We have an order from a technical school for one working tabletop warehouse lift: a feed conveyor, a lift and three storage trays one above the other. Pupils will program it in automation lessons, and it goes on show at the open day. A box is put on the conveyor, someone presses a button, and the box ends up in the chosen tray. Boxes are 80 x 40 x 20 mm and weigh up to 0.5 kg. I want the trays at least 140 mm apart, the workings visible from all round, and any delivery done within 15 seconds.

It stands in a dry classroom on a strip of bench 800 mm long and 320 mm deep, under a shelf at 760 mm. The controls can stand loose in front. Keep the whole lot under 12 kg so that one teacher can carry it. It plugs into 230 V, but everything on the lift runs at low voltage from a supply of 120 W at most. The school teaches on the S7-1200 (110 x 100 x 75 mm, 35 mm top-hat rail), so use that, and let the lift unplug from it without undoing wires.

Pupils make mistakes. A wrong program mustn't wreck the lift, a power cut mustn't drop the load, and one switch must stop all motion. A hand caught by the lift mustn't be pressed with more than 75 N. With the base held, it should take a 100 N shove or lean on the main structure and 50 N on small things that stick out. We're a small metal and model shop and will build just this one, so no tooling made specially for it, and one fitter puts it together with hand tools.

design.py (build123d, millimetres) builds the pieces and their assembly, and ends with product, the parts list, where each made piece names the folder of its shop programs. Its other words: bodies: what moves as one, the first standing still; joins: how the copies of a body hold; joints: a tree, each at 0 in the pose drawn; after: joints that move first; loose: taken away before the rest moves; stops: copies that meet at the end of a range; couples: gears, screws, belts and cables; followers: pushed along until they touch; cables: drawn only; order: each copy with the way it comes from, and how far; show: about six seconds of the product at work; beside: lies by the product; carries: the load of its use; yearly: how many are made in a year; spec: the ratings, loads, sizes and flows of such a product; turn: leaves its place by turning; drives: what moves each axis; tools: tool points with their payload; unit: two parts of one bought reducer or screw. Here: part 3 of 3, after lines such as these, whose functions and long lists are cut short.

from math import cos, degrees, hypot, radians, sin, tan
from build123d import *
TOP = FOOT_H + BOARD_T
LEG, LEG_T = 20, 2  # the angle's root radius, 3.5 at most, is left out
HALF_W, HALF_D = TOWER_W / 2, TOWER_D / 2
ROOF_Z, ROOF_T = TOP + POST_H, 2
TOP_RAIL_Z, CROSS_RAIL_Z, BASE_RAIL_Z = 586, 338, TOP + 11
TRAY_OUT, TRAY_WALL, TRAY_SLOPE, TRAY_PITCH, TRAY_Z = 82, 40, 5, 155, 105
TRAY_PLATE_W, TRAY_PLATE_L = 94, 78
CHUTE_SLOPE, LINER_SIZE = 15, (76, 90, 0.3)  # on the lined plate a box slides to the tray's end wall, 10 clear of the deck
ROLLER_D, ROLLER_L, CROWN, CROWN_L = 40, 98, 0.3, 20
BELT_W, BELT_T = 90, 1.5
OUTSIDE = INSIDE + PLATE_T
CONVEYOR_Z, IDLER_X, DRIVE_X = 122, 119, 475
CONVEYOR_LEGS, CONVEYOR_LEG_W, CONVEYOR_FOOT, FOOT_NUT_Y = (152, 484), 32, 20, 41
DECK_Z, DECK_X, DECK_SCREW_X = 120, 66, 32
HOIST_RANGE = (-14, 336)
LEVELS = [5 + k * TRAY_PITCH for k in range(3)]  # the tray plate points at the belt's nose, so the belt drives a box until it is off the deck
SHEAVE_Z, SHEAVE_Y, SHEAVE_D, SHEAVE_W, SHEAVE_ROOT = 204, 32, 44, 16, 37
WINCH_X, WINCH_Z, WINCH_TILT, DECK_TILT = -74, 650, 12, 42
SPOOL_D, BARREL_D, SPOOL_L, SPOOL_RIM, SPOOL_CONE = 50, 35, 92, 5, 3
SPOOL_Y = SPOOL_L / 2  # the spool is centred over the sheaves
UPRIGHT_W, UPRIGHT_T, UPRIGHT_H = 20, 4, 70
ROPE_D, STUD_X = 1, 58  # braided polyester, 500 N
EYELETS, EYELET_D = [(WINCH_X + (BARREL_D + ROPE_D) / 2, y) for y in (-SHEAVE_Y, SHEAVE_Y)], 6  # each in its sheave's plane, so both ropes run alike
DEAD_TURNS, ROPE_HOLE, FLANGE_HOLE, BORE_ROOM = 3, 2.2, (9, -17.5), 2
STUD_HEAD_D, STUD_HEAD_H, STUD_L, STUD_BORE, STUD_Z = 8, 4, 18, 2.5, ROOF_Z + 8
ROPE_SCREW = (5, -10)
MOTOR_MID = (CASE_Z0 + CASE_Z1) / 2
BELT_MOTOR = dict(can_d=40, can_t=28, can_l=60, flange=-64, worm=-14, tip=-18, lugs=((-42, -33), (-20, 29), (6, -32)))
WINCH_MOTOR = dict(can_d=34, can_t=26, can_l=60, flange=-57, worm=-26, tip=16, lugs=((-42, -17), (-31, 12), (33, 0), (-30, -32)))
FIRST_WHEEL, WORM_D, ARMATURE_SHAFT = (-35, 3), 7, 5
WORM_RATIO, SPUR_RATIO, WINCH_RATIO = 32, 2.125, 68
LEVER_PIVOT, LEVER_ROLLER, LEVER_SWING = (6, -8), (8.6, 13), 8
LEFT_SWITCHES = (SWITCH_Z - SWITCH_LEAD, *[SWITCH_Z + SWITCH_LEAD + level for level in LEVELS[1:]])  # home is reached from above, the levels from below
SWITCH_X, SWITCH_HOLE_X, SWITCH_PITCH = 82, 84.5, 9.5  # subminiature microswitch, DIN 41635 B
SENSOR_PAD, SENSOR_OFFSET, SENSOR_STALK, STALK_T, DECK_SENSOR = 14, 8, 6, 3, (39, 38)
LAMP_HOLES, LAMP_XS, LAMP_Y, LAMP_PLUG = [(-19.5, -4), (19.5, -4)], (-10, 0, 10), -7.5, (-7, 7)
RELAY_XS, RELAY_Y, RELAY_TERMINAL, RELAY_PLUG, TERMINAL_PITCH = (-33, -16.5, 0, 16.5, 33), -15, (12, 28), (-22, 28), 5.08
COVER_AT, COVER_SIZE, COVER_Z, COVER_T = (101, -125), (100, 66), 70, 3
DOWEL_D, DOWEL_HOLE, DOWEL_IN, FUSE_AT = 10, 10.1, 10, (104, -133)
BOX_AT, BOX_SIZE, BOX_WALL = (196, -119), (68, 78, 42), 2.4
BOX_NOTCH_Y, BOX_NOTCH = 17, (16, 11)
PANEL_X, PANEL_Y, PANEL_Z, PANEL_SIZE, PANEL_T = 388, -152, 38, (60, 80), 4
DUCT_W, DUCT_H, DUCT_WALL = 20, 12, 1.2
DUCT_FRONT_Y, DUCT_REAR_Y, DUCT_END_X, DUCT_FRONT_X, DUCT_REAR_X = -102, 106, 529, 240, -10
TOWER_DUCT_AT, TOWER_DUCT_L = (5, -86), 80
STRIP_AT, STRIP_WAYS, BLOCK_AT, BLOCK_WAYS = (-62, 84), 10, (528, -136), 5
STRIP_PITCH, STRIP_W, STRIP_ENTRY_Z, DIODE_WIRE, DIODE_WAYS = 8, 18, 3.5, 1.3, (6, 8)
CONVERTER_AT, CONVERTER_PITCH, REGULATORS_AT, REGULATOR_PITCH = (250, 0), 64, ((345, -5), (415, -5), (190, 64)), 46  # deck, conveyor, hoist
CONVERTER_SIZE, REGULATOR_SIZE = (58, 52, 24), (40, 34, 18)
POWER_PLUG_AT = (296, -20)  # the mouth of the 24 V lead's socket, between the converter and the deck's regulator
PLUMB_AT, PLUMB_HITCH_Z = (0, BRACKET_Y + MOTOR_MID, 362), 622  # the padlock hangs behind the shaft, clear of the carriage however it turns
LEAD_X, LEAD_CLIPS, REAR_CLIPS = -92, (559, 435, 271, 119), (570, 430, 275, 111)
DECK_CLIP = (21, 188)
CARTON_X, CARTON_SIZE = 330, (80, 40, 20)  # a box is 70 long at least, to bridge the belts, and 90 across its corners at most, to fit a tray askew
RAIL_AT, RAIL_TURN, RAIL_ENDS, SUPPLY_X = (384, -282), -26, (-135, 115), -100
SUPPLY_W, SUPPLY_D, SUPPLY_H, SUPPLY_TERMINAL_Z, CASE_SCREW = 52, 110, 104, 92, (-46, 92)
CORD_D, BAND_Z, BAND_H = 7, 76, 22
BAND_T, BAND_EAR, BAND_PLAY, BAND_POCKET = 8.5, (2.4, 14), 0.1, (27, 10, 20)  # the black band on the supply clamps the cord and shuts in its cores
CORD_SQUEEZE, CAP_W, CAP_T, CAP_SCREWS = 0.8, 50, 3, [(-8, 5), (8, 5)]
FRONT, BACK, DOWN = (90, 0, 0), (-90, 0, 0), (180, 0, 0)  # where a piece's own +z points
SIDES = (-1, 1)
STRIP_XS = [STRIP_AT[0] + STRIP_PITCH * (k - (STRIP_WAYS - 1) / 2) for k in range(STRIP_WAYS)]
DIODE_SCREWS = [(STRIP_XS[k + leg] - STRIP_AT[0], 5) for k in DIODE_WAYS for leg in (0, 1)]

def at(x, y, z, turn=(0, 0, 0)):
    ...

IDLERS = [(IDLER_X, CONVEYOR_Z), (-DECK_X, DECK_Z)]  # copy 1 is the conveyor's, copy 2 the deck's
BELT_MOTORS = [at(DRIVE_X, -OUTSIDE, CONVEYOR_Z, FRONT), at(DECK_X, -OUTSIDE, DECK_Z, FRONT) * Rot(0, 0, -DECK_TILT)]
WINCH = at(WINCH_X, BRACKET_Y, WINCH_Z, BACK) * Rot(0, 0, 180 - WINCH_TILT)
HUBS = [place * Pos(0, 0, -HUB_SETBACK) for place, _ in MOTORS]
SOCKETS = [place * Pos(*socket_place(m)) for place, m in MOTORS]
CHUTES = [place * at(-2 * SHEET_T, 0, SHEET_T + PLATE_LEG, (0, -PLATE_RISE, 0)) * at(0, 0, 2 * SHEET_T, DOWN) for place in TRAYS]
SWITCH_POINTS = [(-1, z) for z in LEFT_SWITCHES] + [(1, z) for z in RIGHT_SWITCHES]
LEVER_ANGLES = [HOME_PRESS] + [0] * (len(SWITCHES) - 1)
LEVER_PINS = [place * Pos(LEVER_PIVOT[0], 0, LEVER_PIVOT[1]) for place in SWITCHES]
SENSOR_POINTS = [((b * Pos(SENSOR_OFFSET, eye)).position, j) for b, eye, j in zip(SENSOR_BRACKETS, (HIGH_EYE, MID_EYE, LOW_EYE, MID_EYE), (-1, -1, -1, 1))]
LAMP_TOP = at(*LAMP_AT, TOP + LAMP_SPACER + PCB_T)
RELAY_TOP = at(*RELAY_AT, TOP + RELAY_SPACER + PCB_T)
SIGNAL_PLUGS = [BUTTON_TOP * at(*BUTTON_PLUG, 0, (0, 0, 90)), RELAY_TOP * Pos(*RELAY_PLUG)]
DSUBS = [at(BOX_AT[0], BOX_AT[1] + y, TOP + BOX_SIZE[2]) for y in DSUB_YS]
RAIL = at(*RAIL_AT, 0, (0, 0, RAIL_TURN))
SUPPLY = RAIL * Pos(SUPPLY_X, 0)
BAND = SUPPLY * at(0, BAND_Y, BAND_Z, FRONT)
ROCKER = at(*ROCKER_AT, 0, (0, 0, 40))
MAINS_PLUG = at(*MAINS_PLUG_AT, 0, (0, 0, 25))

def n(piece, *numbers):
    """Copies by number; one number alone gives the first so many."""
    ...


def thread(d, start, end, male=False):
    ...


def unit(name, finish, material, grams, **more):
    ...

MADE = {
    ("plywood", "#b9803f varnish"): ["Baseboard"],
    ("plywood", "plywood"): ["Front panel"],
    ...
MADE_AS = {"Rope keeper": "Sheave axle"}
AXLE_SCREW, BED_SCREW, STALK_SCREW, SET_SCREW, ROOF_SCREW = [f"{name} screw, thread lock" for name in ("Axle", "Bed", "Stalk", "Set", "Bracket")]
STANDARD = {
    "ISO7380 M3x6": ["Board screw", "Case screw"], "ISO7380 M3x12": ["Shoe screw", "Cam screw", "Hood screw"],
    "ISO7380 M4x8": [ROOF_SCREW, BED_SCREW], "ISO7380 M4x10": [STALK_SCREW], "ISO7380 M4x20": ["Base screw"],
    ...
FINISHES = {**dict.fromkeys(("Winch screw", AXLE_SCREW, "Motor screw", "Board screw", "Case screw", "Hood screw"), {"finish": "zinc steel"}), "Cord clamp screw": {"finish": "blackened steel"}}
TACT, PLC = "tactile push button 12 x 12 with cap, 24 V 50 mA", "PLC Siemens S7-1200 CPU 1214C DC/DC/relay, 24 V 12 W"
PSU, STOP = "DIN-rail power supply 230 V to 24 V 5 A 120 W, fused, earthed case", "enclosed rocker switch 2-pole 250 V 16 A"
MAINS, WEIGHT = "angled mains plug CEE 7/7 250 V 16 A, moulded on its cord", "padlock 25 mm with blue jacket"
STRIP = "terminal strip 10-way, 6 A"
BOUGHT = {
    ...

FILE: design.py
    "Regulator": unit("potted in-line PWM motor regulator 12 V 10 A for either polarity, with soft start, current limit set to 2.5 A and stall cut-off", "black paint", "aluminium", 35),
    "Switch terminal strip": unit(STRIP, "black plastic", "PA6", 19, threads=[thread(3, (x, y, 11), (x, y, STRIP_ENTRY_Z)) for x, y in DIODE_SCREWS]),
    "Terminal screw": unit(STRIP, "zinc steel", "steel", 0.3, threads=[thread(3, (0, 0, 6.5), (0, 0, 0), True)]),
    "Motor terminal strip": unit("terminal strip 5-way, 16 A", "black plastic", "PA6", 10),
    "Mounting rail": unit("top-hat rail EN 60715 35 x 7.5 x 250", "zinc steel", "steel", 90),
    "Controller": unit(PLC, "#4b535f plastic", "PC-ABS", 400),
    "Output terminal": unit(PLC, "black plastic", "PA6", 12),
    "Input terminal": unit(PLC, "black plastic", "PA6", 23),
    "Supply": unit(PSU, "aluminium", "aluminium", 560, threads=[thread(3, (i * SUPPLY_W / 2, *CASE_SCREW), (i * (SUPPLY_W / 2 - 6), *CASE_SCREW)) for i in SIDES]),
    "Supply latch": unit(PSU, "black plastic", "PA6", 0.3),
    "Supply terminal": unit(PSU, "#3fb58a plastic", "PA6", 7),
    "Stop switch": unit(STOP, "black plastic", "PA6", 14),
    "Stop rocker": unit(STOP, "#8d8580 plastic", "PA6", 2),
    "Mains plug": unit(MAINS, "black plastic", "PVC", 42),
    "Carton": unit("filled carton 80 x 40 x 20", "#b8925e paint", "card", 100, prop=True),
    "Mains pin": unit(MAINS, "nickel", "brass", 3),
    "Earth contact": unit(MAINS, "nickel", "brass", 1.4),
}


def belt_motor(k):
    """The fixed parts of a belt motor."""
    return [f"{p}-{k}" for p in ("Gear case", "Motor can", "Brush holder", "Motor socket")] + n("Magnet", 2 * k - 1, 2 * k) + n("Motor bush", 2 * k - 1, 2 * k)


def bearing(k):
    return [f"Bearing inner ring-{k}", f"Bearing outer ring-{k}"]


def hinge(name, on, place, axis=(0, 0, 1)):
    return {"name": name, "type": "hinge", "on": on, "moves": name, "at": spot(place), "axis": way(place, axis)}


def spot(place, *point):
    return [round(v, 3) for v in (place * Pos(*point or (0, 0, 0))).position]


def way(place, direction):
    return [round(v, 6) for v in (place * Pos(*direction)).position - place.position]


def put(copies, side=None, travel=30, **more):
    step = {"put": [copies] if isinstance(copies, str) else copies, **more}
    return {**step, "from": list(side), "travel": travel} if side else step


def group(name, *steps):
    return {"group": name, "steps": list(steps)}


def laid(corners, radius, body="frame"):
    """A cable's points along straight runs with rounded corners."""
    p = [Vector(*c) for c in corners]
    marks = [(p[0], (p[1] - p[0]).normalized())]
    for a, b, c in zip(p, p[1:], p[2:]):
        u, v = (b - a).normalized(), (c - b).normalized()
        reach = radius * tan(radians(u.get_angle(v)) / 2)
        marks += [(b - u * reach, u), (b + v * reach, v)]
    marks.append((p[-1], (p[-1] - p[-2]).normalized()))
    kept = [m for m, after in zip(marks, marks[1:]) if (after[0] - m[0]).dot(m[1]) > 0.5] + marks[-1:]
    return [[body, [round(v, 2) for v in point], [round(v, 3) for v in heading]] for point, heading in kept]


def draped(points, first=None, last=None, body="frame"):
    """A cable's points along a smooth curve."""
    p = [Vector(*c) for c in points]
    legs = [(b - a).normalized() for a, b in zip(p, p[1:])]
    headings = [Vector(*first) if first else legs[0], *[u + v for u, v in zip(legs, legs[1:])], Vector(*last) if last else legs[-1]]
    return [[body, [round(v, 2) for v in point], [round(v, 3) for v in heading.normalized()]] for point, heading in zip(p, headings)]


def cable(d, finish, *stretches):
    return {"d": d, "finish": finish, "through": [mark for stretch in stretches for mark in stretch]}


def belt_turn(travel):
    return round(degrees(2 * travel / (ROLLER_D + BELT_T)))


def rope(j, eyelet):
    """From its fixing outside the spool's flange round the barrel, through the roof and under the sheave to the stud."""
    r, wrap, first, steps = (BARREL_D + ROPE_D) / 2 + 0.1, (SHEAVE_ROOT + ROPE_D) / 2 + 0.1, 4, 8 * DEAD_TURNS + 2
    anchor, (hx, hz) = j * (SPOOL_Y - SPOOL_RIM - SPOOL_CONE - ROPE_D / 2), FLANGE_HOLE
    y = anchor - j * ROPE_D * (steps - first) / 8
    start, eye, foot = Vector(WINCH_X + r, y, WINCH_Z), Vector(*eyelet, ROOF_Z + 1), Vector(STUD_X, j * SHEAVE_Y, STUD_Z - STUD_L - 2)
    left, low, right = [Vector(wrap * sin(radians(a)), j * SHEAVE_Y, SHEAVE_Z - wrap * cos(radians(a))) for a in (-85, 0, 84)]
    fall, rise = list((left - eye).normalized()), list((foot - right).normalized())
    # the front rope ends under the screw's head, the rear one in a knot
    end = [(WINCH_X + ROPE_SCREW[0] + 1.2, -SPOOL_Y - 0.5, WINCH_Z + ROPE_SCREW[1] - 2.3)] if j < 0 else []
    tail = [*end, (WINCH_X + hx, j * (SPOOL_Y + 1), WINCH_Z + hz), (WINCH_X + hx, anchor, WINCH_Z + hz), (WINCH_X, anchor, WINCH_Z - r)]
    turns = [["spool" if k == first else "frame", [WINCH_X + r * sin(a), anchor + (y - anchor) * (k - first) / (steps - first), WINCH_Z + r * cos(a)], [cos(a), 0, -sin(a)]]
             for k in range(first, steps) for a in [radians(45 * k)]]
    return (cable(ROPE_D, "grey cord", laid(tail, 3 * ROPE_D, "spool")),
            cable(ROPE_D, "grey cord", turns, [["frame", list(start), list((eye - start).normalized())], ["frame", list(eye), fall],
                                               ["carriage", list(left), fall], ["carriage", list(low), RIGHT]]),
            cable(ROPE_D, "grey cord", [["carriage", list(low), RIGHT], ["carriage", list(right), rise], ["frame", list(foot), rise],
                                        ["frame", [STUD_X, j * SHEAVE_Y, STUD_Z - STUD_L + 2], ABOVE], ["frame", [STUD_X, j * SHEAVE_Y, STUD_Z + STUD_HEAD_H + 16], ABOVE]]))


ABOVE, BELOW, BEFORE, BEHIND, LEFT, RIGHT = (0, 0, 1), (0, 0, -1), (0, -1, 0), (0, 1, 0), (-1, 0, 0), (1, 0, 0)
POSTS = ["Front post-1", "Rear left post-1", "Front post-2", "Rear right post-1"]
WINCH_PARTS = ["Winch gear case-1", "Winch motor can-1", *n("Winch magnet", 2), *n("Winch motor bush", 2), "Winch brush holder-1",
               "Winch motor socket-1", "Winch armature-1", "Winch worm wheel-1"]
LEVERS = ["home lever", "level 2 lever", "level 3 lever", "lower limit lever", "level 1 lever", "upper limit lever"]
BELTS = (("conveyor", 1, "frame"), ("deck", 2, "carriage"))
SWITCH_WAYS = (2, 3, 4, 9, 5, 7)  # on the rear terminal strip


def local(place, points):
    return [spot(place, *p) for p in points]


def on_table(d, points):
    return [(x, y, d / 2 + (rest[0] if rest else 0)) for x, y, *rest in points]


def plug_mouth(k):
    return spot(SOCKETS[k], 0, 24, 0)


def switch_lead(k, i, z):
    x, way_x, y = i * (SWITCH_X - 3.6), STRIP_XS[SWITCH_WAYS[k]], STRIP_AT[1] - 5
    lane = y + 3.1 * (k % 3)
    drop = [(x, lane, 100), (way_x, y, 64)] if i < 0 else [(x, lane, 78 - 4 * k), (way_x, y, 78 - 4 * k)]
    return cable(3, DARK, laid([(x, HALF_D - LEG_T, z), (x, lane, z), *drop, (way_x, y, TOP + 11)], 10))


def sensor_lead(k, p):
    y, lane = -OUTSIDE - STALK_T - 2, -66 - 2.2 * k
    x = BOX_AT[0] - 3 + 3 * k
    over_motor = [(364, -78, 131), (362, -101, 130), (362, -101, 82)] if k == 2 else []
    return cable(2, "dark grey rubber", laid([(p.X, y, p.Z - 4), (p.X, y, p.Z - 14), *over_motor, (p.X + (216 - p.X) * 0.7, -67, 90), (216 + 3 * k, lane, 60), (216 + 3 * k, lane, LOW + 2.2 * k),
                                              (x, lane, LOW + 2.2 * k), (x, INPUTS[1], LOW + 2.2 * k), (x, *INPUTS[1:])], 7))


DARK, RED, PALE, GREY = "black rubber", "#a8232b plastic", "#d6d2c0 plastic", "#9b9b98 plastic"
LOW = TOP + 2.2  # a cable that lies on the board
INPUTS, OUTPUTS = [spot(place, 0, 0, -7) for place in DSUBS]
HOODS = [spot(place, 0, 0, 40) for place in DSUBS]
HOIST_OUT, POWER_IN, DECK_OUT, CONVEYOR_OUT = [spot(RELAY_TOP, RELAY_TERMINAL[0] + k * TERMINAL_PITCH, RELAY_TERMINAL[1] + 4.6, 4) for k in (-3, -1, 1, 3)]
FUSE_Z, DUCT_Z, MODULE_Z = COVER_Z + COVER_T + 6, TOP + DUCT_H / 2, TOP + 8
CONVERTER_ENDS = [CONVERTER_AT[0] + i * CONVERTER_SIZE[0] / 2 for i in SIDES]
CORD_Z = BAND_T + CORD_SQUEEZE - CORD_D / 2
DECK_EYE, LEAD_Y, BESIDE = SENSOR_POINTS[3][0], -HALF_D - 4, 2.6  # beside: from a motor lead to the sensor lead that runs with it
REGULATOR_ENDS = [[(x + i * REGULATOR_SIZE[0] / 2, y, MODULE_Z) for i in SIDES] for x, y in REGULATORS_AT]

# Rails:  230 V mains, by the earthed cord and its clamp, to the supply.
#         24 V 5 A, supply -> controller and converter only, on 0.75 mm2. At most 12 + 3 + 100 = 115 W of its 120 W are drawn.
#         24 V 0.4 A, the controller's short-circuit-proof sensor supply -> D-subs -> sensors, position switches, buttons and lamps, 0.13 A in all.
#         12 V 7.5 A, converter -> 5 A fuse on the cover -> relay board -> main relay K5 -> a 3 A resettable fuse for each motor, which trips at 5.1 A.
#         Each motor's regulator holds it to 2.5 A, and cuts it off after 1 s at that limit until it is switched anew.
# Hoist:  Q0.0 -> K1 up, Q0.1 -> K2 down -> regulator 3 -> rear terminal strip -> black lead up the rear left post.
#         An overtravel switch, normally closed, lies in each core of that motor line at the strip, so they stop it whatever relays and controller do;
#         the diode across each lets the motor run back. Ways count from the left: K1's core comes in at 10, passes the lower switch and leaves at 9;
#         K2's core comes in at 8, passes the upper switch and leaves at 7. Both diodes have their cathode toward the motor, at 9 and 7.
# Deck:   Q0.2 -> K3 -> regulator 1 -> red trailing lead. The deck's box sensor has its own 3-core lead, tied to the red one, to the input D-sub.
# Conveyor: Q0.3 -> K4 -> regulator 2 -> corner terminal strip -> red lead.
# Lamps:  Q0.5 to Q0.7 -> grey cable. The worms hold the load, so there is no brake; switches stand for encoders.
# Inputs: four position switches by the rear terminal strip and the ducts, four box sensors, four buttons, stop.
# Stop:   one pole of the rocker opens the 12 V line from Q0.4 to K5, which cuts all three motors; the other opens a 24 V input.
# Interlocks in the controller: the conveyor runs only while the home switch is pressed, and the hoist only while both belts stand.
#         A box that reaches the high sensor isn't loaded, and one that reaches the middle sensor isn't sent to the middle tray.
#         A tray that has been served is locked, and its lamp blinks, until it is emptied and its button held for 2 s; this is kept without power.
#         A lift that misses its switch by 1 s is lowered for 0.5 s and stopped, which frees what it has caught.
# Motor leads are flat twin leads of 0.75 mm2, drawn round at their thickness
# The splice at the top clip, and the links on the terminal strips and inside the connector box, are left out
CABLES = [
    *[run for side in zip(SIDES, EYELETS) for run in rope(*side)],
    cable(0.5, "grey cord", laid([(*PLUMB_AT[:2], PLUMB_HITCH_Z), (*PLUMB_AT[:2], PLUMB_AT[2] + 51)], 0)),  # the padlock's line, hitched to the winch motor's can
    # mains cord: the clamp squeezes its sheath; live, neutral and earth part above that, and are drawn as one
    cable(CORD_D, DARK, draped([spot(MAINS_PLUG, 50, 0, 5.5), *on_table(CORD_D, [
        (3, -219), (75, -180), (140, -170), (192, -196), (209, -249), (197, -299), (150, -344), (99, -365), (52, -359), (26, -325), (33, -267), (62, -208), (120, -182),
        (172, -196), (192, -243, 3), (183, -314, 7.5), (176, -382), (150, -434), (100, -450), (58, -420, 0.6), (55, -365, 7.5), (86, -322), (135, -294, 4), (190, -278, 14), (224, -284, 14)]),
        spot(SUPPLY, -6, -76, 38), spot(BAND, 0, -8, CORD_Z)], way(MAINS_PLUG, RIGHT), ABOVE), [["frame", spot(BAND, 0, BAND_POCKET[2] - 2, CORD_Z), ABOVE]]),
    # 24 V to the controller, and to the converter by way of the power plug
    cable(2, "#2b2a6b plastic", laid(local(RAIL, [(SUPPLY_X + 8, 57, 97), (SUPPLY_X + 8, 68, 97), (-44, 68, 84), (-44, 68, 47), (-44, 44, 47)]), 8)),
    cable(4, PALE, draped([spot(RAIL, SUPPLY_X - 6, 57, 97), (318, -160, 94), (296, -128, 72), (276, -90, 60), (POWER_PLUG_AT[0], POWER_PLUG_AT[1] - 14, MODULE_Z)], way(RAIL, BEHIND), BEHIND)),
    cable(4, PALE, laid([(POWER_PLUG_AT[0], POWER_PLUG_AT[1] + 16, MODULE_Z), (POWER_PLUG_AT[0], 14, MODULE_Z), (CONVERTER_ENDS[1], 14, MODULE_Z)], 14)),
    # 12 V through the fuse to the relay board
    cable(4, "white plastic", laid([(CONVERTER_ENDS[0], 0, MODULE_Z), (175, 0, MODULE_Z), (122, -20, 92), (122, -80, 96), (FUSE_AT[0] + 5, -110, FUSE_Z), (FUSE_AT[0] + 5, FUSE_AT[1] + 7, FUSE_Z)], 14)),
    cable(3, "white plastic", laid([(FUSE_AT[0] - 2, FUSE_AT[1] + 7, FUSE_Z), (FUSE_AT[0] - 2, -105, FUSE_Z), (POWER_IN[0] - 4, -62, FUSE_Z), (POWER_IN[0], -62, POWER_IN[2]), POWER_IN], 11)),
    # hoist motor: through its regulator and the overtravel switches
    cable(3, DARK, laid([HOIST_OUT, (HOIST_OUT[0], -30, HOIST_OUT[2]), (HOIST_OUT[0], *REGULATOR_ENDS[2][0][1:]), REGULATOR_ENDS[2][0]], 10)),
    cable(3, DARK, laid([REGULATOR_ENDS[2][1], (226, *REGULATOR_ENDS[2][1][1:]), (226, STRIP_AT[1] + 5, MODULE_Z), (10, STRIP_AT[1] + 5, MODULE_Z), (0, STRIP_AT[1] + 5, 60),
                         (STRIP_XS[9], STRIP_AT[1] + 5, 60), (STRIP_XS[9], STRIP_AT[1] + 5, TOP + 11)], 10)),
    cable(3, DARK, laid([(STRIP_XS[6], STRIP_AT[1] + 5, TOP + 11), (STRIP_XS[6], STRIP_AT[1] + 5, 72), (LEAD_X, STRIP_AT[1] + 5, 78), (LEAD_X, HALF_D + 4, 100), (LEAD_X, HALF_D + 4, TOP_RAIL_Z),
                         (-60, 104, ROOF_Z), (-48, 104, WINCH_Z + 20), spot(SOCKETS[2], 20, 36, 4), spot(SOCKETS[2], 0, 35, 0), plug_mouth(2)], 10)),
    # conveyor motor
    cable(3, DARK, laid([CONVEYOR_OUT, (CONVEYOR_OUT[0], -63, CONVEYOR_OUT[2]), (185, -61, CONVEYOR_OUT[2]), (240, -54, LOW), (383, -54, LOW), (383, *REGULATOR_ENDS[1][0][1:]), REGULATOR_ENDS[1][0]], 10)),
    cable(3, DARK, laid([REGULATOR_ENDS[1][1], (510, *REGULATOR_ENDS[1][1][1:]), (514, -80, 56), (BLOCK_AT[0] + 5, BLOCK_AT[1] + 8, 60), (BLOCK_AT[0] + 5, BLOCK_AT[1] + 8, TOP + 11)], 10)),
    cable(3, RED, draped([plug_mouth(0), (434, -98, 172), (455, -108, 150), (461, -108, 105), (478, -108, 68), (505, -116, 68), (BLOCK_AT[0] - 5, BLOCK_AT[1] + 8, TOP + 17)], ABOVE, BELOW),
          [["frame", [BLOCK_AT[0] - 5, BLOCK_AT[1] + 8, TOP + 11], BELOW]]),
    # deck motor: up the front left post, down again through two clips, then hanging free
    cable(3, DARK, laid([DECK_OUT, (DECK_OUT[0], -22, DECK_OUT[2]), (185, -22, LOW), (215, -46, LOW), (312, -46, LOW), (312, *REGULATOR_ENDS[0][0][1:]), REGULATOR_ENDS[0][0]], 10)),
    cable(3, DARK, laid([REGULATOR_ENDS[0][1], (377, *REGULATOR_ENDS[0][1][1:]), (377, 50, LOW), (236, 50, LOW), (212, 28, LOW), (180, 16, LOW), (40, 16, LOW), (-66, -HALF_D - 4, LOW),
                         (LEAD_X, -HALF_D - 4, LOW), (LEAD_X, -HALF_D - 4, LEAD_CLIPS[2] + 10), (LEAD_X + 9, -HALF_D - 1.6, LEAD_CLIPS[2] + 40),
                         (LEAD_X + 9, -HALF_D - 1.6, TOP_RAIL_Z + 10), (LEAD_X - 16, -HALF_D - 4, TOP_RAIL_Z + 10), (LEAD_X, -HALF_D - 4, LEAD_CLIPS[0] + 8), (LEAD_X, -HALF_D - 4, LEAD_CLIPS[0])], 9)),
    cable(3, RED, draped([(LEAD_X, -HALF_D - 4, LEAD_CLIPS[0]), (-101, -HALF_D - 5, 490), (LEAD_X, -HALF_D - 4, LEAD_CLIPS[1])], BELOW, BELOW),
          draped([(-30, -106, 205), spot(SOCKETS[1], -34, 36, 10), spot(SOCKETS[1], -12, 38, 2), plug_mouth(1)], (1, 0, -0.45), way(SOCKETS[1], BEFORE), "carriage")),
    # deck sensor: under the deck, through the clip on the front cheek, beside the red lead to the post, down it and through the duct to the connector box
    cable(2, DARK, laid([(DECK_EYE.X, OUTSIDE + STALK_T + 2, DECK_EYE.Z - 4), (DECK_EYE.X, OUTSIDE + STALK_T + 2, DECK_Z - 28), (DECK_EYE.X, -OUTSIDE - 4, DECK_Z - 28),
                         (DECK_EYE.X, -OUTSIDE - 4, DECK_Z + 20), (DECK_CLIP[0], -OUTSIDE - 4, DECK_CLIP[1] - 16), (DECK_CLIP[0], -OUTSIDE - 4, DECK_CLIP[1] + 12),
                         (-8, -102, 195), (-30, -106 + BESIDE, 205)], 7, "carriage"),
          laid([(LEAD_X - BESIDE, LEAD_Y, LEAD_CLIPS[1]), (LEAD_X - BESIDE, LEAD_Y - BESIDE, LEAD_CLIPS[1] + 30), (LEAD_X + 9 + BESIDE, LEAD_Y - BESIDE, LEAD_CLIPS[1] + 30),
                (LEAD_X + 9 + BESIDE, -HALF_D - 1.6, LEAD_CLIPS[1]), (LEAD_X + 9 + BESIDE, -HALF_D - 1.6, LEAD_CLIPS[2] + 40), (LEAD_X + BESIDE, LEAD_Y, LEAD_CLIPS[2] + 10),
                (LEAD_X + BESIDE, LEAD_Y, DUCT_Z), (-50, TOWER_DUCT_AT[1] + 4, DUCT_Z), (50, TOWER_DUCT_AT[1] + 4, DUCT_Z), (59, -73, DUCT_Z), (159, -73, DUCT_Z),
                (159, BOX_AT[1] + BOX_NOTCH_Y + 3, DUCT_Z), (INPUTS[0] - 8, BOX_AT[1] + BOX_NOTCH_Y + 3, DUCT_Z), (INPUTS[0] - 8, *INPUTS[1:])], 6.5)),
    # switches and sensors
    *[switch_lead(k, i, z) for k, (i, z) in enumerate(SWITCH_POINTS)],
    cable(4, DARK, laid([(STRIP_XS[4], STRIP_AT[1] + 5, TOP + 14), (STRIP_XS[4], STRIP_AT[1] + 5, TOP + 30), (STRIP_XS[1], DUCT_REAR_Y, TOP + 36), (STRIP_XS[1], DUCT_REAR_Y, DUCT_Z),
                         (DUCT_END_X, DUCT_REAR_Y, DUCT_Z), (DUCT_END_X, DUCT_FRONT_Y, DUCT_Z), (INPUTS[0] + 14, DUCT_FRONT_Y, DUCT_Z), (INPUTS[0] + 14, INPUTS[1], DUCT_Z), (INPUTS[0] + 14, *INPUTS[1:])], 13)),
    *[sensor_lead(k, p) for k, (p, _) in enumerate(SENSOR_POINTS[:3])],
    # buttons, lamps and relay coils to the connector box
    cable(3, DARK, laid([spot(SIGNAL_PLUGS[0], 0, 0, 10), spot(SIGNAL_PLUGS[0], 0, 0, 21), (-36, -120, 77), (-36, -118, LOW), (-34, -154, LOW), (6, -150, LOW), (20, -102, LOW), (-56, -107, LOW),
                         (-56, TOWER_DUCT_AT[1], DUCT_Z), (50, TOWER_DUCT_AT[1], DUCT_Z), (62, -73, LOW), (128, -73, LOW), (156, -73, LOW), (156, BOX_AT[1] + BOX_NOTCH_Y, LOW),
                         (INPUTS[0] - 14, BOX_AT[1] + BOX_NOTCH_Y, LOW), (INPUTS[0] - 14, INPUTS[1], LOW), (INPUTS[0] - 14, *INPUTS[1:])], 10)),
    cable(4, GREY, draped([spot(LAMP_TOP, *LAMP_PLUG, 10), (-116, -94, 102), (-129, -134, 86), (-123, -174, 42), (-104, -210, 9), (-78, -228, 2.6), (-46, -232, 2), (9, -200, 2), (60, -155, 2), (130, -126, 2),
                           (BOX_AT[0] - 14, BOX_AT[1], 2)], ABOVE, RIGHT), draped([(*BOX_AT, 16), (*BOX_AT, TOP)], ABOVE, ABOVE), [["frame", [OUTPUTS[0] + 8, *OUTPUTS[1:]], ABOVE]]),
    cable(3, DARK, laid([spot(SIGNAL_PLUGS[1], 0, 0, 10), spot(SIGNAL_PLUGS[1], 0, 0, 26), (125, -112, 62), (156, -110, 62), (156, BOX_AT[1] + BOX_NOTCH_Y - 4, TOP + 4),
                         (OUTPUTS[0] - 10, OUTPUTS[1], TOP + 6), (OUTPUTS[0] - 10, *OUTPUTS[1:])], 10)),
    # connector box to the controller, and the stop switch
    cable(5, PALE, draped([HOODS[1], (180, -120, 130), (160, -142, 100), (152, -172, 40), (166, -236, 14), (212, -296, 26), (262, -314, 6), (320, -338, 4.5), spot(RAIL, 10, -88, 16),
                           spot(RAIL, 14, -66, 44), spot(RAIL, 14, -44, 47)], ABOVE, way(RAIL, BEHIND))),
    cable(5, PALE, draped([HOODS[0], (208, -156, 129), (224, -174, 100), (246, -170, 58), (290, -156, 42), (340, -170, 40), spot(RAIL, -30, 74, 44), spot(RAIL, -26, 44, 47)], ABOVE, way(RAIL, BEFORE))),
    cable(3, "#5a3a26 plastic", draped([spot(ROCKER, 26, 0, 9), (306, -326, 11), spot(RAIL, -20, -72, 18), spot(RAIL, 4, -62, 44), spot(RAIL, 5, -44, 47)], way(ROCKER, RIGHT), way(RAIL, BEHIND))),
    cable(3, GREY, laid([spot(ROCKER, 26, 0, 15), spot(ROCKER, 34, 0, 15), *local(RAIL, [(-62, -50, 15), (-62, 66, 47), (-36, 66, 47), (-36, 44, 47)])], 9)),
]

# The belt drives the carton until its tail is off; then it swings onto the chute, about a point behind it, and rests at the tray's wall.
CARTON_Z, OFF_BELT = CONVEYOR_Z + ROLLER_D / 2 + BELT_T, -DECK_X - ROLLER_D / 2 - BELT_T - CARTON_SIZE[0] / 2
DROP = (CHUTES[0] * Pos(4.5 + CARTON_SIZE[0] / 2 - TRAY_PLATE_L, 0, -LINER_SIZE[2] - 0.1)).position - Vector(OFF_BELT, 0, CARTON_Z)
SWING_AT = Vector(CARTON_X, 0, CARTON_Z) + (DROP + DROP.cross(Vector(BEHIND)) / tan(radians(CHUTE_SLOPE / 2))) / 2


def deliver(x, tilt, seconds):
    """The deck runs until it has brought the carton's middle to x, and the carton tips by that angle."""
    return {"move": {"deck": belt_turn(IDLER_X - x), "carton.slide": CARTON_X - x, "carton.turn": tilt}, "seconds": seconds, "steady": True}


product = {
    "name": "Warehouse lift model with conveyor",
    "yearly": 1,
    "pieces": {
        **{name: {"folder": MADE_AS.get(name, name).lower().replace(" ", "_"), "material": material, "finish": finish} for (material, finish), names in MADE.items() for name in names},
        **{name: {"bought": size, **FINISHES.get(name, {})} for size, names in STANDARD.items() for name in names},
        **BOUGHT,
    },
    "bodies": {
        "frame": ["Baseboard-1"],
        "carriage": ["Front cheek-1", "Rear cheek-1", "Deck bed-1", "Deck belt-1", *n("Guide shoe", 8), *n("Shoe screw", 16), *n("Switch cam", 2), *n("Cam screw", 4),
                     "Idler axle-2", "Sheave axle-1", "Rope keeper-1", "Stub axle-2", *n("Axle collar", 3, 4), *n("Axle washer", 3, 4, 5, 6, 8, 9, 10), *n(AXLE_SCREW, 3, 4, 5, 6, 8, 9, 10),
                     *n("Bearing inner ring", 4, 5, 6), *n("Bed nut", 7, 8, 9, 10), *n(BED_SCREW, 4, 5, 6, 7), "Sheave spacer-1",
                     "Sensor bracket-2", "Box sensor-4", "Sensor nut-4", f"{STALK_SCREW}-4", "Stalk nut-1", "Lead clip-5",
                     *belt_motor(2), "Motor plug-2", *n("Motor screw", 4, 5, 6), *n("Motor nut", 4, 5, 6)],
        "spool": ["Spool-1", "Spool axle-1", "Rope screw-1", "Spool hub-1", "Cross pin-1", f"{SET_SCREW}-3", "Winch worm wheel-1"],
        "carton": ["Carton-1"],
        "winch rotor": ["Winch armature-1"],
        "front sheave": ["Sheave-1"],
        "rear sheave": ["Sheave-2"],
        **{name: [f"Switch lever-{k}"] for k, name in enumerate(LEVERS, 1)},
        **{body: copies for name, k, _ in BELTS for body, copies in {
            name: [f"Drive roller-{k}", f"Drive hub-{k}", f"{SET_SCREW}-{k}", f"Output gear-{k}", f"Bearing outer ring-{3 * k}"],
            f"{name} idler": [f"Idler roller-{k}", *n("Bearing outer ring", 3 * k - 2, 3 * k - 1)],
            f"{name} worm wheel": [f"Worm wheel-{k}"],
            f"{name} rotor": [f"Armature-{k}"]}.items()},
    },
    "joins": [
        # TIG welds; those of the rails are dressed flush inside
        *[[f"Long rail-{k}", post, "weld"] for k, pair in ((1, POSTS[::2]), (2, POSTS[1::2]), (3, POSTS[1::2]), (4, POSTS[1::2])) for post in pair],
        *[[f"Short rail-{k}", post, "weld"] for k in range(1, 6) for post in (POSTS[:2] if k < 4 else POSTS[2:])],
        *[[tab, post, "weld"] for tab, post in zip(n("Foot tab", 4) + n("Stop tab", 2), POSTS + [POSTS[2], POSTS[1]])],
        *[["Roof-1", copy, "weld"] for copy in POSTS + ["Upright-1"]],
        *[[f"Tray-{k}", copy, "weld"] for k in (1, 2, 3) for copy in (*POSTS[:2], f"Tray plate-{k}")],
        # wood glue on feet and posts, epoxy on the eyelets and the power socket; ducts, clips, liners and fuse holder are self-adhesive
        *[[copy, "Baseboard-1", "glue"] for copy in (*n("Foot", 4), *n("Cover post", 4), "Front duct-1", "End duct-1", "Rear duct-1", "Tower duct-1")],
        *[[copy, on, "glue"] for copies, on in ((n("Lead clip", 4), POSTS[0]), (n("Rear lead clip", 4), POSTS[1]), (n("Rope eyelet", 2), "Roof-1")) for copy in copies],
        ["Power socket-1", "Baseboard-1", "glue"], ["Fuse holder-1", "Cover-1", "glue"], ["Lead clip-5", "Front cheek-1", "glue"], *[[f"Tray liner-{k}", f"Tray plate-{k}", "glue"] for k in (1, 2, 3)],
        ["Spool bush-1", "Upright-1", "press"], ["Spool axle-1", "Spool-1", "press"], ["Spool hub-1", "Spool-1", "press"], ["Cross pin-1", "Spool hub-1", "press"],
        *[[f"Drive hub-{k}", f"Drive roller-{k}", "press"] for k in (1, 2)],
        *[[f"Bearing outer ring-{3 * k - back}", f"{'Idler' if back else 'Drive'} roller-{k}", "press"] for k in (1, 2) for back in (0, 1, 2)],
        # clinched: the sheet flows into the nut's undercut, which isn't drawn
        *[[nut, sheet, "press"] for nuts, sheet in (
            (n("Bracket nut", 2), "Winch bracket-1"), (n("Bed nut", 6), "Conveyor bed-1"), (n("Bed nut", 7, 8, 9, 10), "Deck bed-1"),
            (n("Motor nut", 3) + n("Foot nut", 2), "Conveyor front-1"), (n("Foot nut", 3, 4), "Conveyor rear-1"), (n("Motor nut", 4, 5, 6), "Front cheek-1")) for nut in nuts],
        *[[copy, board, "solder"] for copies, board in (
            ([*n("Button", 4), "Power lamp-1", "Signal socket-1"], "Button board-1"), ([*n("Level lamp", 3), "Lamp socket-1"], "Lamp board-1"),
            ([*n("Relay", 5), "Board terminal-1", "Signal socket-2"], "Relay board-1")) for copy in copies],
        # pushed in and pulled out by hand, held by their sprung contacts
        *[[plug, socket, "press"] for plug, socket in zip([*n("Motor plug", 3), *n("Signal plug", 2), "Lamp plug-1", "Power plug-1"],
                                                          [*n("Motor socket", 2), "Winch motor socket-1", *n("Signal socket", 2), "Lamp socket-1", "Power socket-1"])],
        ["Controller-1", "Mounting rail-1", "snap"], ["Supply-1", "Mounting rail-1", "snap"],
    ],
    "joints": [
        {"name": "hoist", "type": "slide", "on": "frame", "moves": "carriage", "at": [0, 0, DECK_Z], "axis": [0, 0, 1], "range": list(HOIST_RANGE)},
        # the carton has no guide: it lies on the conveyor, then on the deck, and tips into the tray
        {"name": "carton", "type": "turn-slide", "on": "carriage", "moves": "carton", "at": list(SWING_AT), "axis": LEFT, "about": BEFORE,
         "range": {"slide": [0, CARTON_X - OFF_BELT], "turn": [0, CHUTE_SLOPE]}, "after": {"carton.slide": CARTON_X - OFF_BELT}, "loose": True},
        hinge("spool", "frame", at(WINCH_X, 0, WINCH_Z, FRONT)),
        hinge("winch rotor", "frame", WINCH * Pos(WINCH_MOTOR["flange"], WINCH_MOTOR["worm"], MOTOR_MID), RIGHT),
        hinge("front sheave", "carriage", at(0, -SHEAVE_Y, SHEAVE_Z, BACK)),
        hinge("rear sheave", "carriage", at(0, SHEAVE_Y, SHEAVE_Z, BACK)),
        *[{**hinge(name, "frame", pin, BEFORE), "range": [-angle, LEVER_SWING - angle]} for name, pin, angle in zip(LEVERS, LEVER_PINS, LEVER_ANGLES)],
        *[joint for name, k, on in BELTS for joint in (
            hinge(name, on, BELT_MOTORS[k - 1]),
            hinge(f"{name} idler", on, at(IDLERS[k - 1][0], 0, IDLERS[k - 1][1], FRONT)),
            hinge(f"{name} worm wheel", on, BELT_MOTORS[k - 1] * Pos(*FIRST_WHEEL, MOTOR_MID)),
            hinge(f"{name} rotor", on, BELT_MOTORS[k - 1] * Pos(BELT_MOTOR["flange"], BELT_MOTOR["worm"], MOTOR_MID), RIGHT))],
    ],
    "stops": [{"joint": "hoist", "at": HOIST_RANGE[0], "between": ["Guide shoe-3", "Lower buffer-1"]},
              {"joint": "hoist", "at": HOIST_RANGE[1], "between": ["Guide shoe-4", "Upper buffer-1"]}],
    "couples": [
        # two falls: the spool takes in 2 mm of each rope for 1 mm of lift
        {"follows": "spool", "drive": "hoist", "ratio": degrees(4 / (BARREL_D + ROPE_D)), "cable": True},
        {"follows": "winch rotor", "drive": "spool", "ratio": WINCH_RATIO, "between": ["Winch armature-1", "Winch worm wheel-1"], "unit": True},
        *[couple for name, k, _ in BELTS for couple in (
            {"follows": f"{name} idler", "drive": name, "between": [f"Idler roller-{k}", f"Drive roller-{k}"], "belt": f"{name.title()} belt-1"},
            {"follows": f"{name} worm wheel", "drive": name, "ratio": -SPUR_RATIO, "between": [f"Worm wheel-{k}", f"Output gear-{k}"], "unit": True},
            {"follows": f"{name} rotor", "drive": f"{name} worm wheel", "ratio": WORM_RATIO, "between": [f"Armature-{k}", f"Worm wheel-{k}"], "unit": True})],
    ],
    # a cam's dwell presses each roller in by 2 mm; the switch trips on the ramp before it
    "followers": [{"joint": name, "between": [f"Switch lever-{k}", f"Switch cam-{1 if k <= len(LEFT_SWITCHES) else 2}"], "toward": -1} for k, name in enumerate(LEVERS, 1)],
    # the motors could give 2.9 and 3 N m at 7 A (320 N at the carriage); the regulators' 2.5 A, less 1.4 to 1 A that they take unloaded, leaves what is listed
    # the loaded carriage needs 21 N, and the empty one presses with 65 N at most on what it meets
    # the hoist has no brake of its own: its self-locking worm holds without power
    "drives": [{"joint": "hoist", "by": ["Winch gear case-1", "Winch worm wheel-1"], "rated": 63, "peak": 80, "speed": 52, "brake": True},
               *[{"joint": name, "by": [f"Gear case-{k}", f"Output gear-{k}"], "rated": 0.59, "peak": 0.75, "speed": 330} for name, k, _ in BELTS]],
    "tools": [{"on": "Deck bed-1", "at": [0, 0, DECK_Z + ROLLER_D / 2], "payload_kg": 0.5}],
    "carries": [{"on": [copy], "newtons": 5} for copy in ("Deck bed-1", "Conveyor bed-1", "Tray plate-3")],
    "cables": CABLES,
    # the tower is painted before its bush goes in; ropes are reeved and cables laid once it stands
    "order": [
        *[group(f"tray {k}", put(f"Tray-{k}"), put(f"Tray plate-{k}", ABOVE, 60)) for k in (1, 2, 3)],
        *[step for name, k, _ in BELTS for step in (
            group(f"{name} idler", put(f"Idler roller-{k}"), put(bearing(3 * k - 2), BEFORE), put(f"Idler axle-{k}", BEHIND, 120), put(bearing(3 * k - 1), BEHIND),
                  put(f"Axle collar-{2 * k - 1}", BEFORE), put(f"Axle collar-{2 * k}", BEHIND)),
            group(f"{name} roller", put(f"Drive roller-{k}"), put(f"Drive hub-{k}", BEFORE), put(bearing(3 * k), BEHIND), put(f"Stub axle-{k}", BEHIND)))],
        group("conveyor bed", put("Conveyor bed-1"), put(n("Bed nut", 3), BEHIND, 10), put(n("Bed nut", 4, 5, 6), BEFORE, 10)),
        group("conveyor rear", put("Conveyor rear-1"), put(n("Foot nut", 3, 4), ABOVE)),
        group("conveyor",
              put("Conveyor front-1"), put(n("Foot nut", 2), ABOVE), put(n("Motor nut", 3), BEHIND), put("@conveyor bed", BEHIND),
              put(["High sensor bracket-1", "Sensor bracket-1", "Low sensor bracket-1"], BEFORE), put(n(STALK_SCREW, 3), BEFORE), put(n("Box sensor", 3), BEFORE), put(n("Sensor nut", 3), BEHIND),
              put([*belt_motor(1), "Armature-1", "Worm wheel-1", "Output gear-1"], BEFORE, 60), put(n("Motor screw", 3), BEFORE, 50),
              put("@conveyor roller", BEHIND, 130), put(f"{SET_SCREW}-1", ABOVE),
              put("@conveyor idler", BEHIND, 130), put("Axle washer-1", BEFORE), put(n(AXLE_SCREW, 1), BEFORE),
              put("Conveyor belt-1", BEHIND, 120), put("@conveyor rear", BEHIND), put(n(BED_SCREW, 3), BEHIND),
              put(n("Axle washer", 2, 7), BEHIND), put(n(AXLE_SCREW, 2, 7), BEHIND)),
        group("deck bed", put("Deck bed-1"), put(n("Bed nut", 7, 8), BEHIND, 10), put(n("Bed nut", 9, 10), BEFORE, 10)),
        group("rear cheek",
              put("Rear cheek-1"), put(n("Guide shoe", 5, 6, 7, 8) + n("Switch cam", 2), BEHIND), put(n("Shoe screw", *range(9, 17)) + n("Cam screw", 4), BEFORE),
              put("Sensor bracket-2", BEHIND), put([f"{STALK_SCREW}-4", "Box sensor-4"], BEHIND), put(["Stalk nut-1", "Sensor nut-4"], BEFORE)),
        group("carriage",
              put("Front cheek-1"), put(n("Motor nut", 4, 5, 6), BEHIND), put(n("Guide shoe", 4), BEFORE), put(n("Shoe screw", 8), BEHIND),
              put("@deck bed", BEHIND), put(n(BED_SCREW, 4, 5), BEFORE), put("@deck idler", BEHIND, 130), put(["Sheave axle-1", "Rope keeper-1"], BEHIND),
              put(n("Axle washer", 3, 5, 9), BEFORE), put(n(AXLE_SCREW, 3, 5, 9), BEFORE), put("Lead clip-5", BEFORE),
              put([*belt_motor(2), "Armature-2", "Worm wheel-2", "Output gear-2"], BEFORE, 60), put(n("Motor screw", 4, 5, 6), BEFORE, 50),
              put("@deck roller", BEHIND, 130), put(f"{SET_SCREW}-2", way(HUBS[1], BEHIND), 15), put("Deck belt-1", BEHIND, 120),
              put("Sheave-1", BEHIND, 120), put("Sheave spacer-1", BEHIND, 100), put("Sheave-2", BEHIND, 50),
              put("@rear cheek", BEHIND), put(n(BED_SCREW, 6, 7), BEHIND), put(n("Axle washer", 4, 6, 8, 10), BEHIND), put(n(AXLE_SCREW, 4, 6, 8, 10), BEHIND)),
        group("spool", put("Spool-1"), put("Spool hub-1", BEHIND, 40), put("Cross pin-1", way(HUBS[2], BEHIND), 45), put("Spool axle-1", BEFORE), put("Rope screw-1", BEFORE)),
        group("winch",
              put("Winch bracket-1"), put(n("Bracket nut", 2), ABOVE), put(WINCH_PARTS, BEHIND, 70), put(n("Winch screw", 4), BEFORE),
              put("@spool", BEFORE, 40), put(f"{SET_SCREW}-3", way(HUBS[2], BEHIND))),
        *[group(f"rope stud {k}", put(f"Rope stud-{k}"), put(f"Stud nut-{k}", BELOW)) for k in (1, 2)],
        group("tower",
              put(POSTS[1]), put(n("Long rail", 2, 3, 4), RIGHT), put(POSTS[3], RIGHT), put(n("Short rail", 5), BEFORE), put(POSTS[::2], BEFORE), put("Long rail-1", BEFORE),
              put(n("Foot tab", 4), BELOW), put(n("Stop tab", 2), ABOVE, 100), *[put(f"@tray {k}", LEFT) for k in (1, 2, 3)], put("Roof-1", ABOVE), put("Upright-1", ABOVE),
              put("Spool bush-1", BEHIND), put(n("Upper buffer", 2), BELOW), put(n("Rope eyelet", 2), ABOVE), put(n("Tray liner", 3), ABOVE, 50),
              *[put([f"Limit switch-{k}", f"Switch lever-{k}"], BEFORE) for k in range(1, 7)], put(n("Switch screw", 12), BEHIND), put(n("Switch nut", 12), BEFORE),
              put("@rope stud 1", ABOVE), put("@rope stud 2", ABOVE), put(n("Stud nut", 3, 4), BELOW), put(n("Rope ferrule", 2), ABOVE),
              put("@winch", path=[[0, 7, 0], [0, 0, 90]]), put(n("Bracket washer", 2), BELOW), put(n(ROOF_SCREW, 2), BELOW),
              # on its way in, the cams press the two lowest levers aside
              put("@carriage", BELOW, 220, aside={"Switch lever-1": [-0.4, 0, 0], "Switch lever-4": [2.1, 0, 0]})),
        group("button board", put("Button board-1"),
              *[put([f"Button-{k}", cap], ABOVE) for k, cap in enumerate(("White cap-1", "Blue cap-1", "White cap-2", "Blue cap-2"), 1)], put(["Power lamp-1", "Signal socket-1"], ABOVE)),
        group("lamp board", put("Lamp board-1"), put([*n("Level lamp", 3), "Lamp socket-1"], ABOVE)),
        group("relay board", put("Relay board-1"), put([*n("Relay", 5), "Board terminal-1", "Signal socket-2"], ABOVE)),
        group("connector box", put("Connector box-1"), put(n("D-sub socket", 2), ABOVE), put(n("Jack post", 4), ABOVE), put(n("Jack nut", 4), BELOW, 50)),
        group("controls", put("Mounting rail-1"), put(["Supply-1", *n("Supply terminal", 2), "Supply latch-1"], ABOVE),
              put("Cord clamp-1", way(RAIL, BEFORE)), put("Case screw-1", way(RAIL, LEFT)), put("Case screw-2", way(RAIL, RIGHT)),
              put("Cord clamp cap-1", way(RAIL, BEFORE)), put(n("Cord clamp screw", 2), way(RAIL, BEFORE)),
              put(["Controller-1", "Output terminal-1", "Input terminal-1"], ABOVE)),
        put("Baseboard-1"), put(n("Foot", 4), BELOW), put(n("Foot screw", 4), ABOVE),
        put(n("Lower buffer", 2), ABOVE), put(n("Base washer", 9, 10), BELOW), put(n("Base screw", 9, 10), BELOW),
        put(["Converter-1", *n("Regulator", 3), "Switch terminal strip-1", "Motor terminal strip-1", "Power socket-1"], ABOVE), put(n("Module screw", 8) + n("Strip screw", 4), ABOVE),
        put(n("Bypass diode", 2), BEHIND, 12), put(n("Terminal screw", 4), ABOVE),
        put(["Front duct-1", "Rear duct-1", "Tower duct-1"], ABOVE), put("End duct-1", ABOVE), put("Duct clip-1", ABOVE), put("Clip screw-1", ABOVE),
        put(n("Board spacer", 4), ABOVE), put("@relay board", ABOVE), put(n("Spacer screw", 4), ABOVE),
        put(n("Cover post", 4), ABOVE, 50), put("Cover-1", ABOVE), put(n("Cover washer", 4), ABOVE), put(n("Cover screw", 4), ABOVE), put("Fuse holder-1", ABOVE),
        put("@tower", ABOVE, 80), put("@conveyor", ABOVE, 150), put(n("Base washer", 8), BELOW), put(n("Base screw", 8), BELOW),
        put(["Blue weight-1", "Weight shackle-1"], BEHIND), put(n("Lead clip", 4), BEFORE), put(n("Rear lead clip", 4), BEHIND),
        put(n("Short pillar", 4) + n("Long pillar", 2), ABOVE),
        put("@button board", ABOVE), put(n("Board screw", 4), ABOVE), put("@lamp board", ABOVE), put(n("Board screw", 5, 6), ABOVE),
        put("@connector box", ABOVE), put(n("Lid screw", 4), ABOVE, 60), put("Panel cleat-1", ABOVE), put(n("Underside screw", 2), BELOW), put("Front panel-1", BEFORE), put(n("Panel screw", 2), BEFORE),
        *[put(f"Motor plug-{k}", way(place, BEHIND), 12) for k, place in enumerate(SOCKETS, 1)], put([*n("Signal plug", 2), "Lamp plug-1"], ABOVE, 12), put("Power plug-1", path=[[0, -10, 0], [0, 0, 20], [0, -110, 0]]),
        put(n("D-sub plug", 2), ABOVE), put(n("Hood screw", 4), ABOVE),
        put("@controls", ABOVE), put(["Stop switch-1", "Stop rocker-1"], ABOVE), put(["Mains plug-1", *n("Mains pin", 2), "Earth contact-1"], ABOVE), put("Carton-1", ABOVE),
    ],
    "show": [
        {"move": {"conveyor": belt_turn(CARTON_X - IDLER_X), "carton.slide": CARTON_X - IDLER_X}, "seconds": 1.7, "steady": True},
        {"move": {"conveyor": belt_turn(CARTON_X), "deck": belt_turn(IDLER_X), "carton.slide": CARTON_X}, "seconds": 1, "steady": True},
        {"move": {"hoist": LEVELS[2]}, "seconds": 3},
        deliver(-HALF_W, 0, 0.8), deliver(-112, 1, 0.1), deliver(-122, 5, 0.1), deliver(OFF_BELT, 10, 0.05),
        {"move": {"carton.turn": CHUTE_SLOPE, "hoist": 2 * TRAY_PITCH}, "seconds": 0.2, "steady": True},  # the carton settles, and the lift starts home
    ],
    "beside": ["Mounting rail-1", "Controller-1", "Output terminal-1", "Input terminal-1", "Supply-1", *n("Supply terminal", 2), "Supply latch-1"],
    "spec": {"grams": 10600,
             "volts": 230, "watts": 120,
             # a hand that leans or pushes, and a knock on what stands out, with the board held: standing loose, it tips at 19 N across the tower's top
             "loads": [{"on": "Tray plate-3", "newtons": 100, "way": BELOW},
                       {"on": "Winch motor can-1", "newtons": 100, "way": BELOW},
                       {"on": "Upright-1", "newtons": 100, "way": BEFORE, "at": [WINCH_X, UPRIGHT_T - HALF_D, ROOF_Z + UPRIGHT_H]},
                       {"on": "Conveyor front-1", "newtons": 100, "way": BEHIND, "at": [CONVEYOR_LEGS[0], -OUTSIDE, CONVEYOR_Z]},
                       {"on": "Box sensor-2", "newtons": 50, "way": BEHIND},
                       {"on": "Front panel-1", "newtons": 50, "way": BEHIND, "at": [PANEL_X, PANEL_Y - PANEL_T, PANEL_Z + PANEL_SIZE[1]]}]},
}
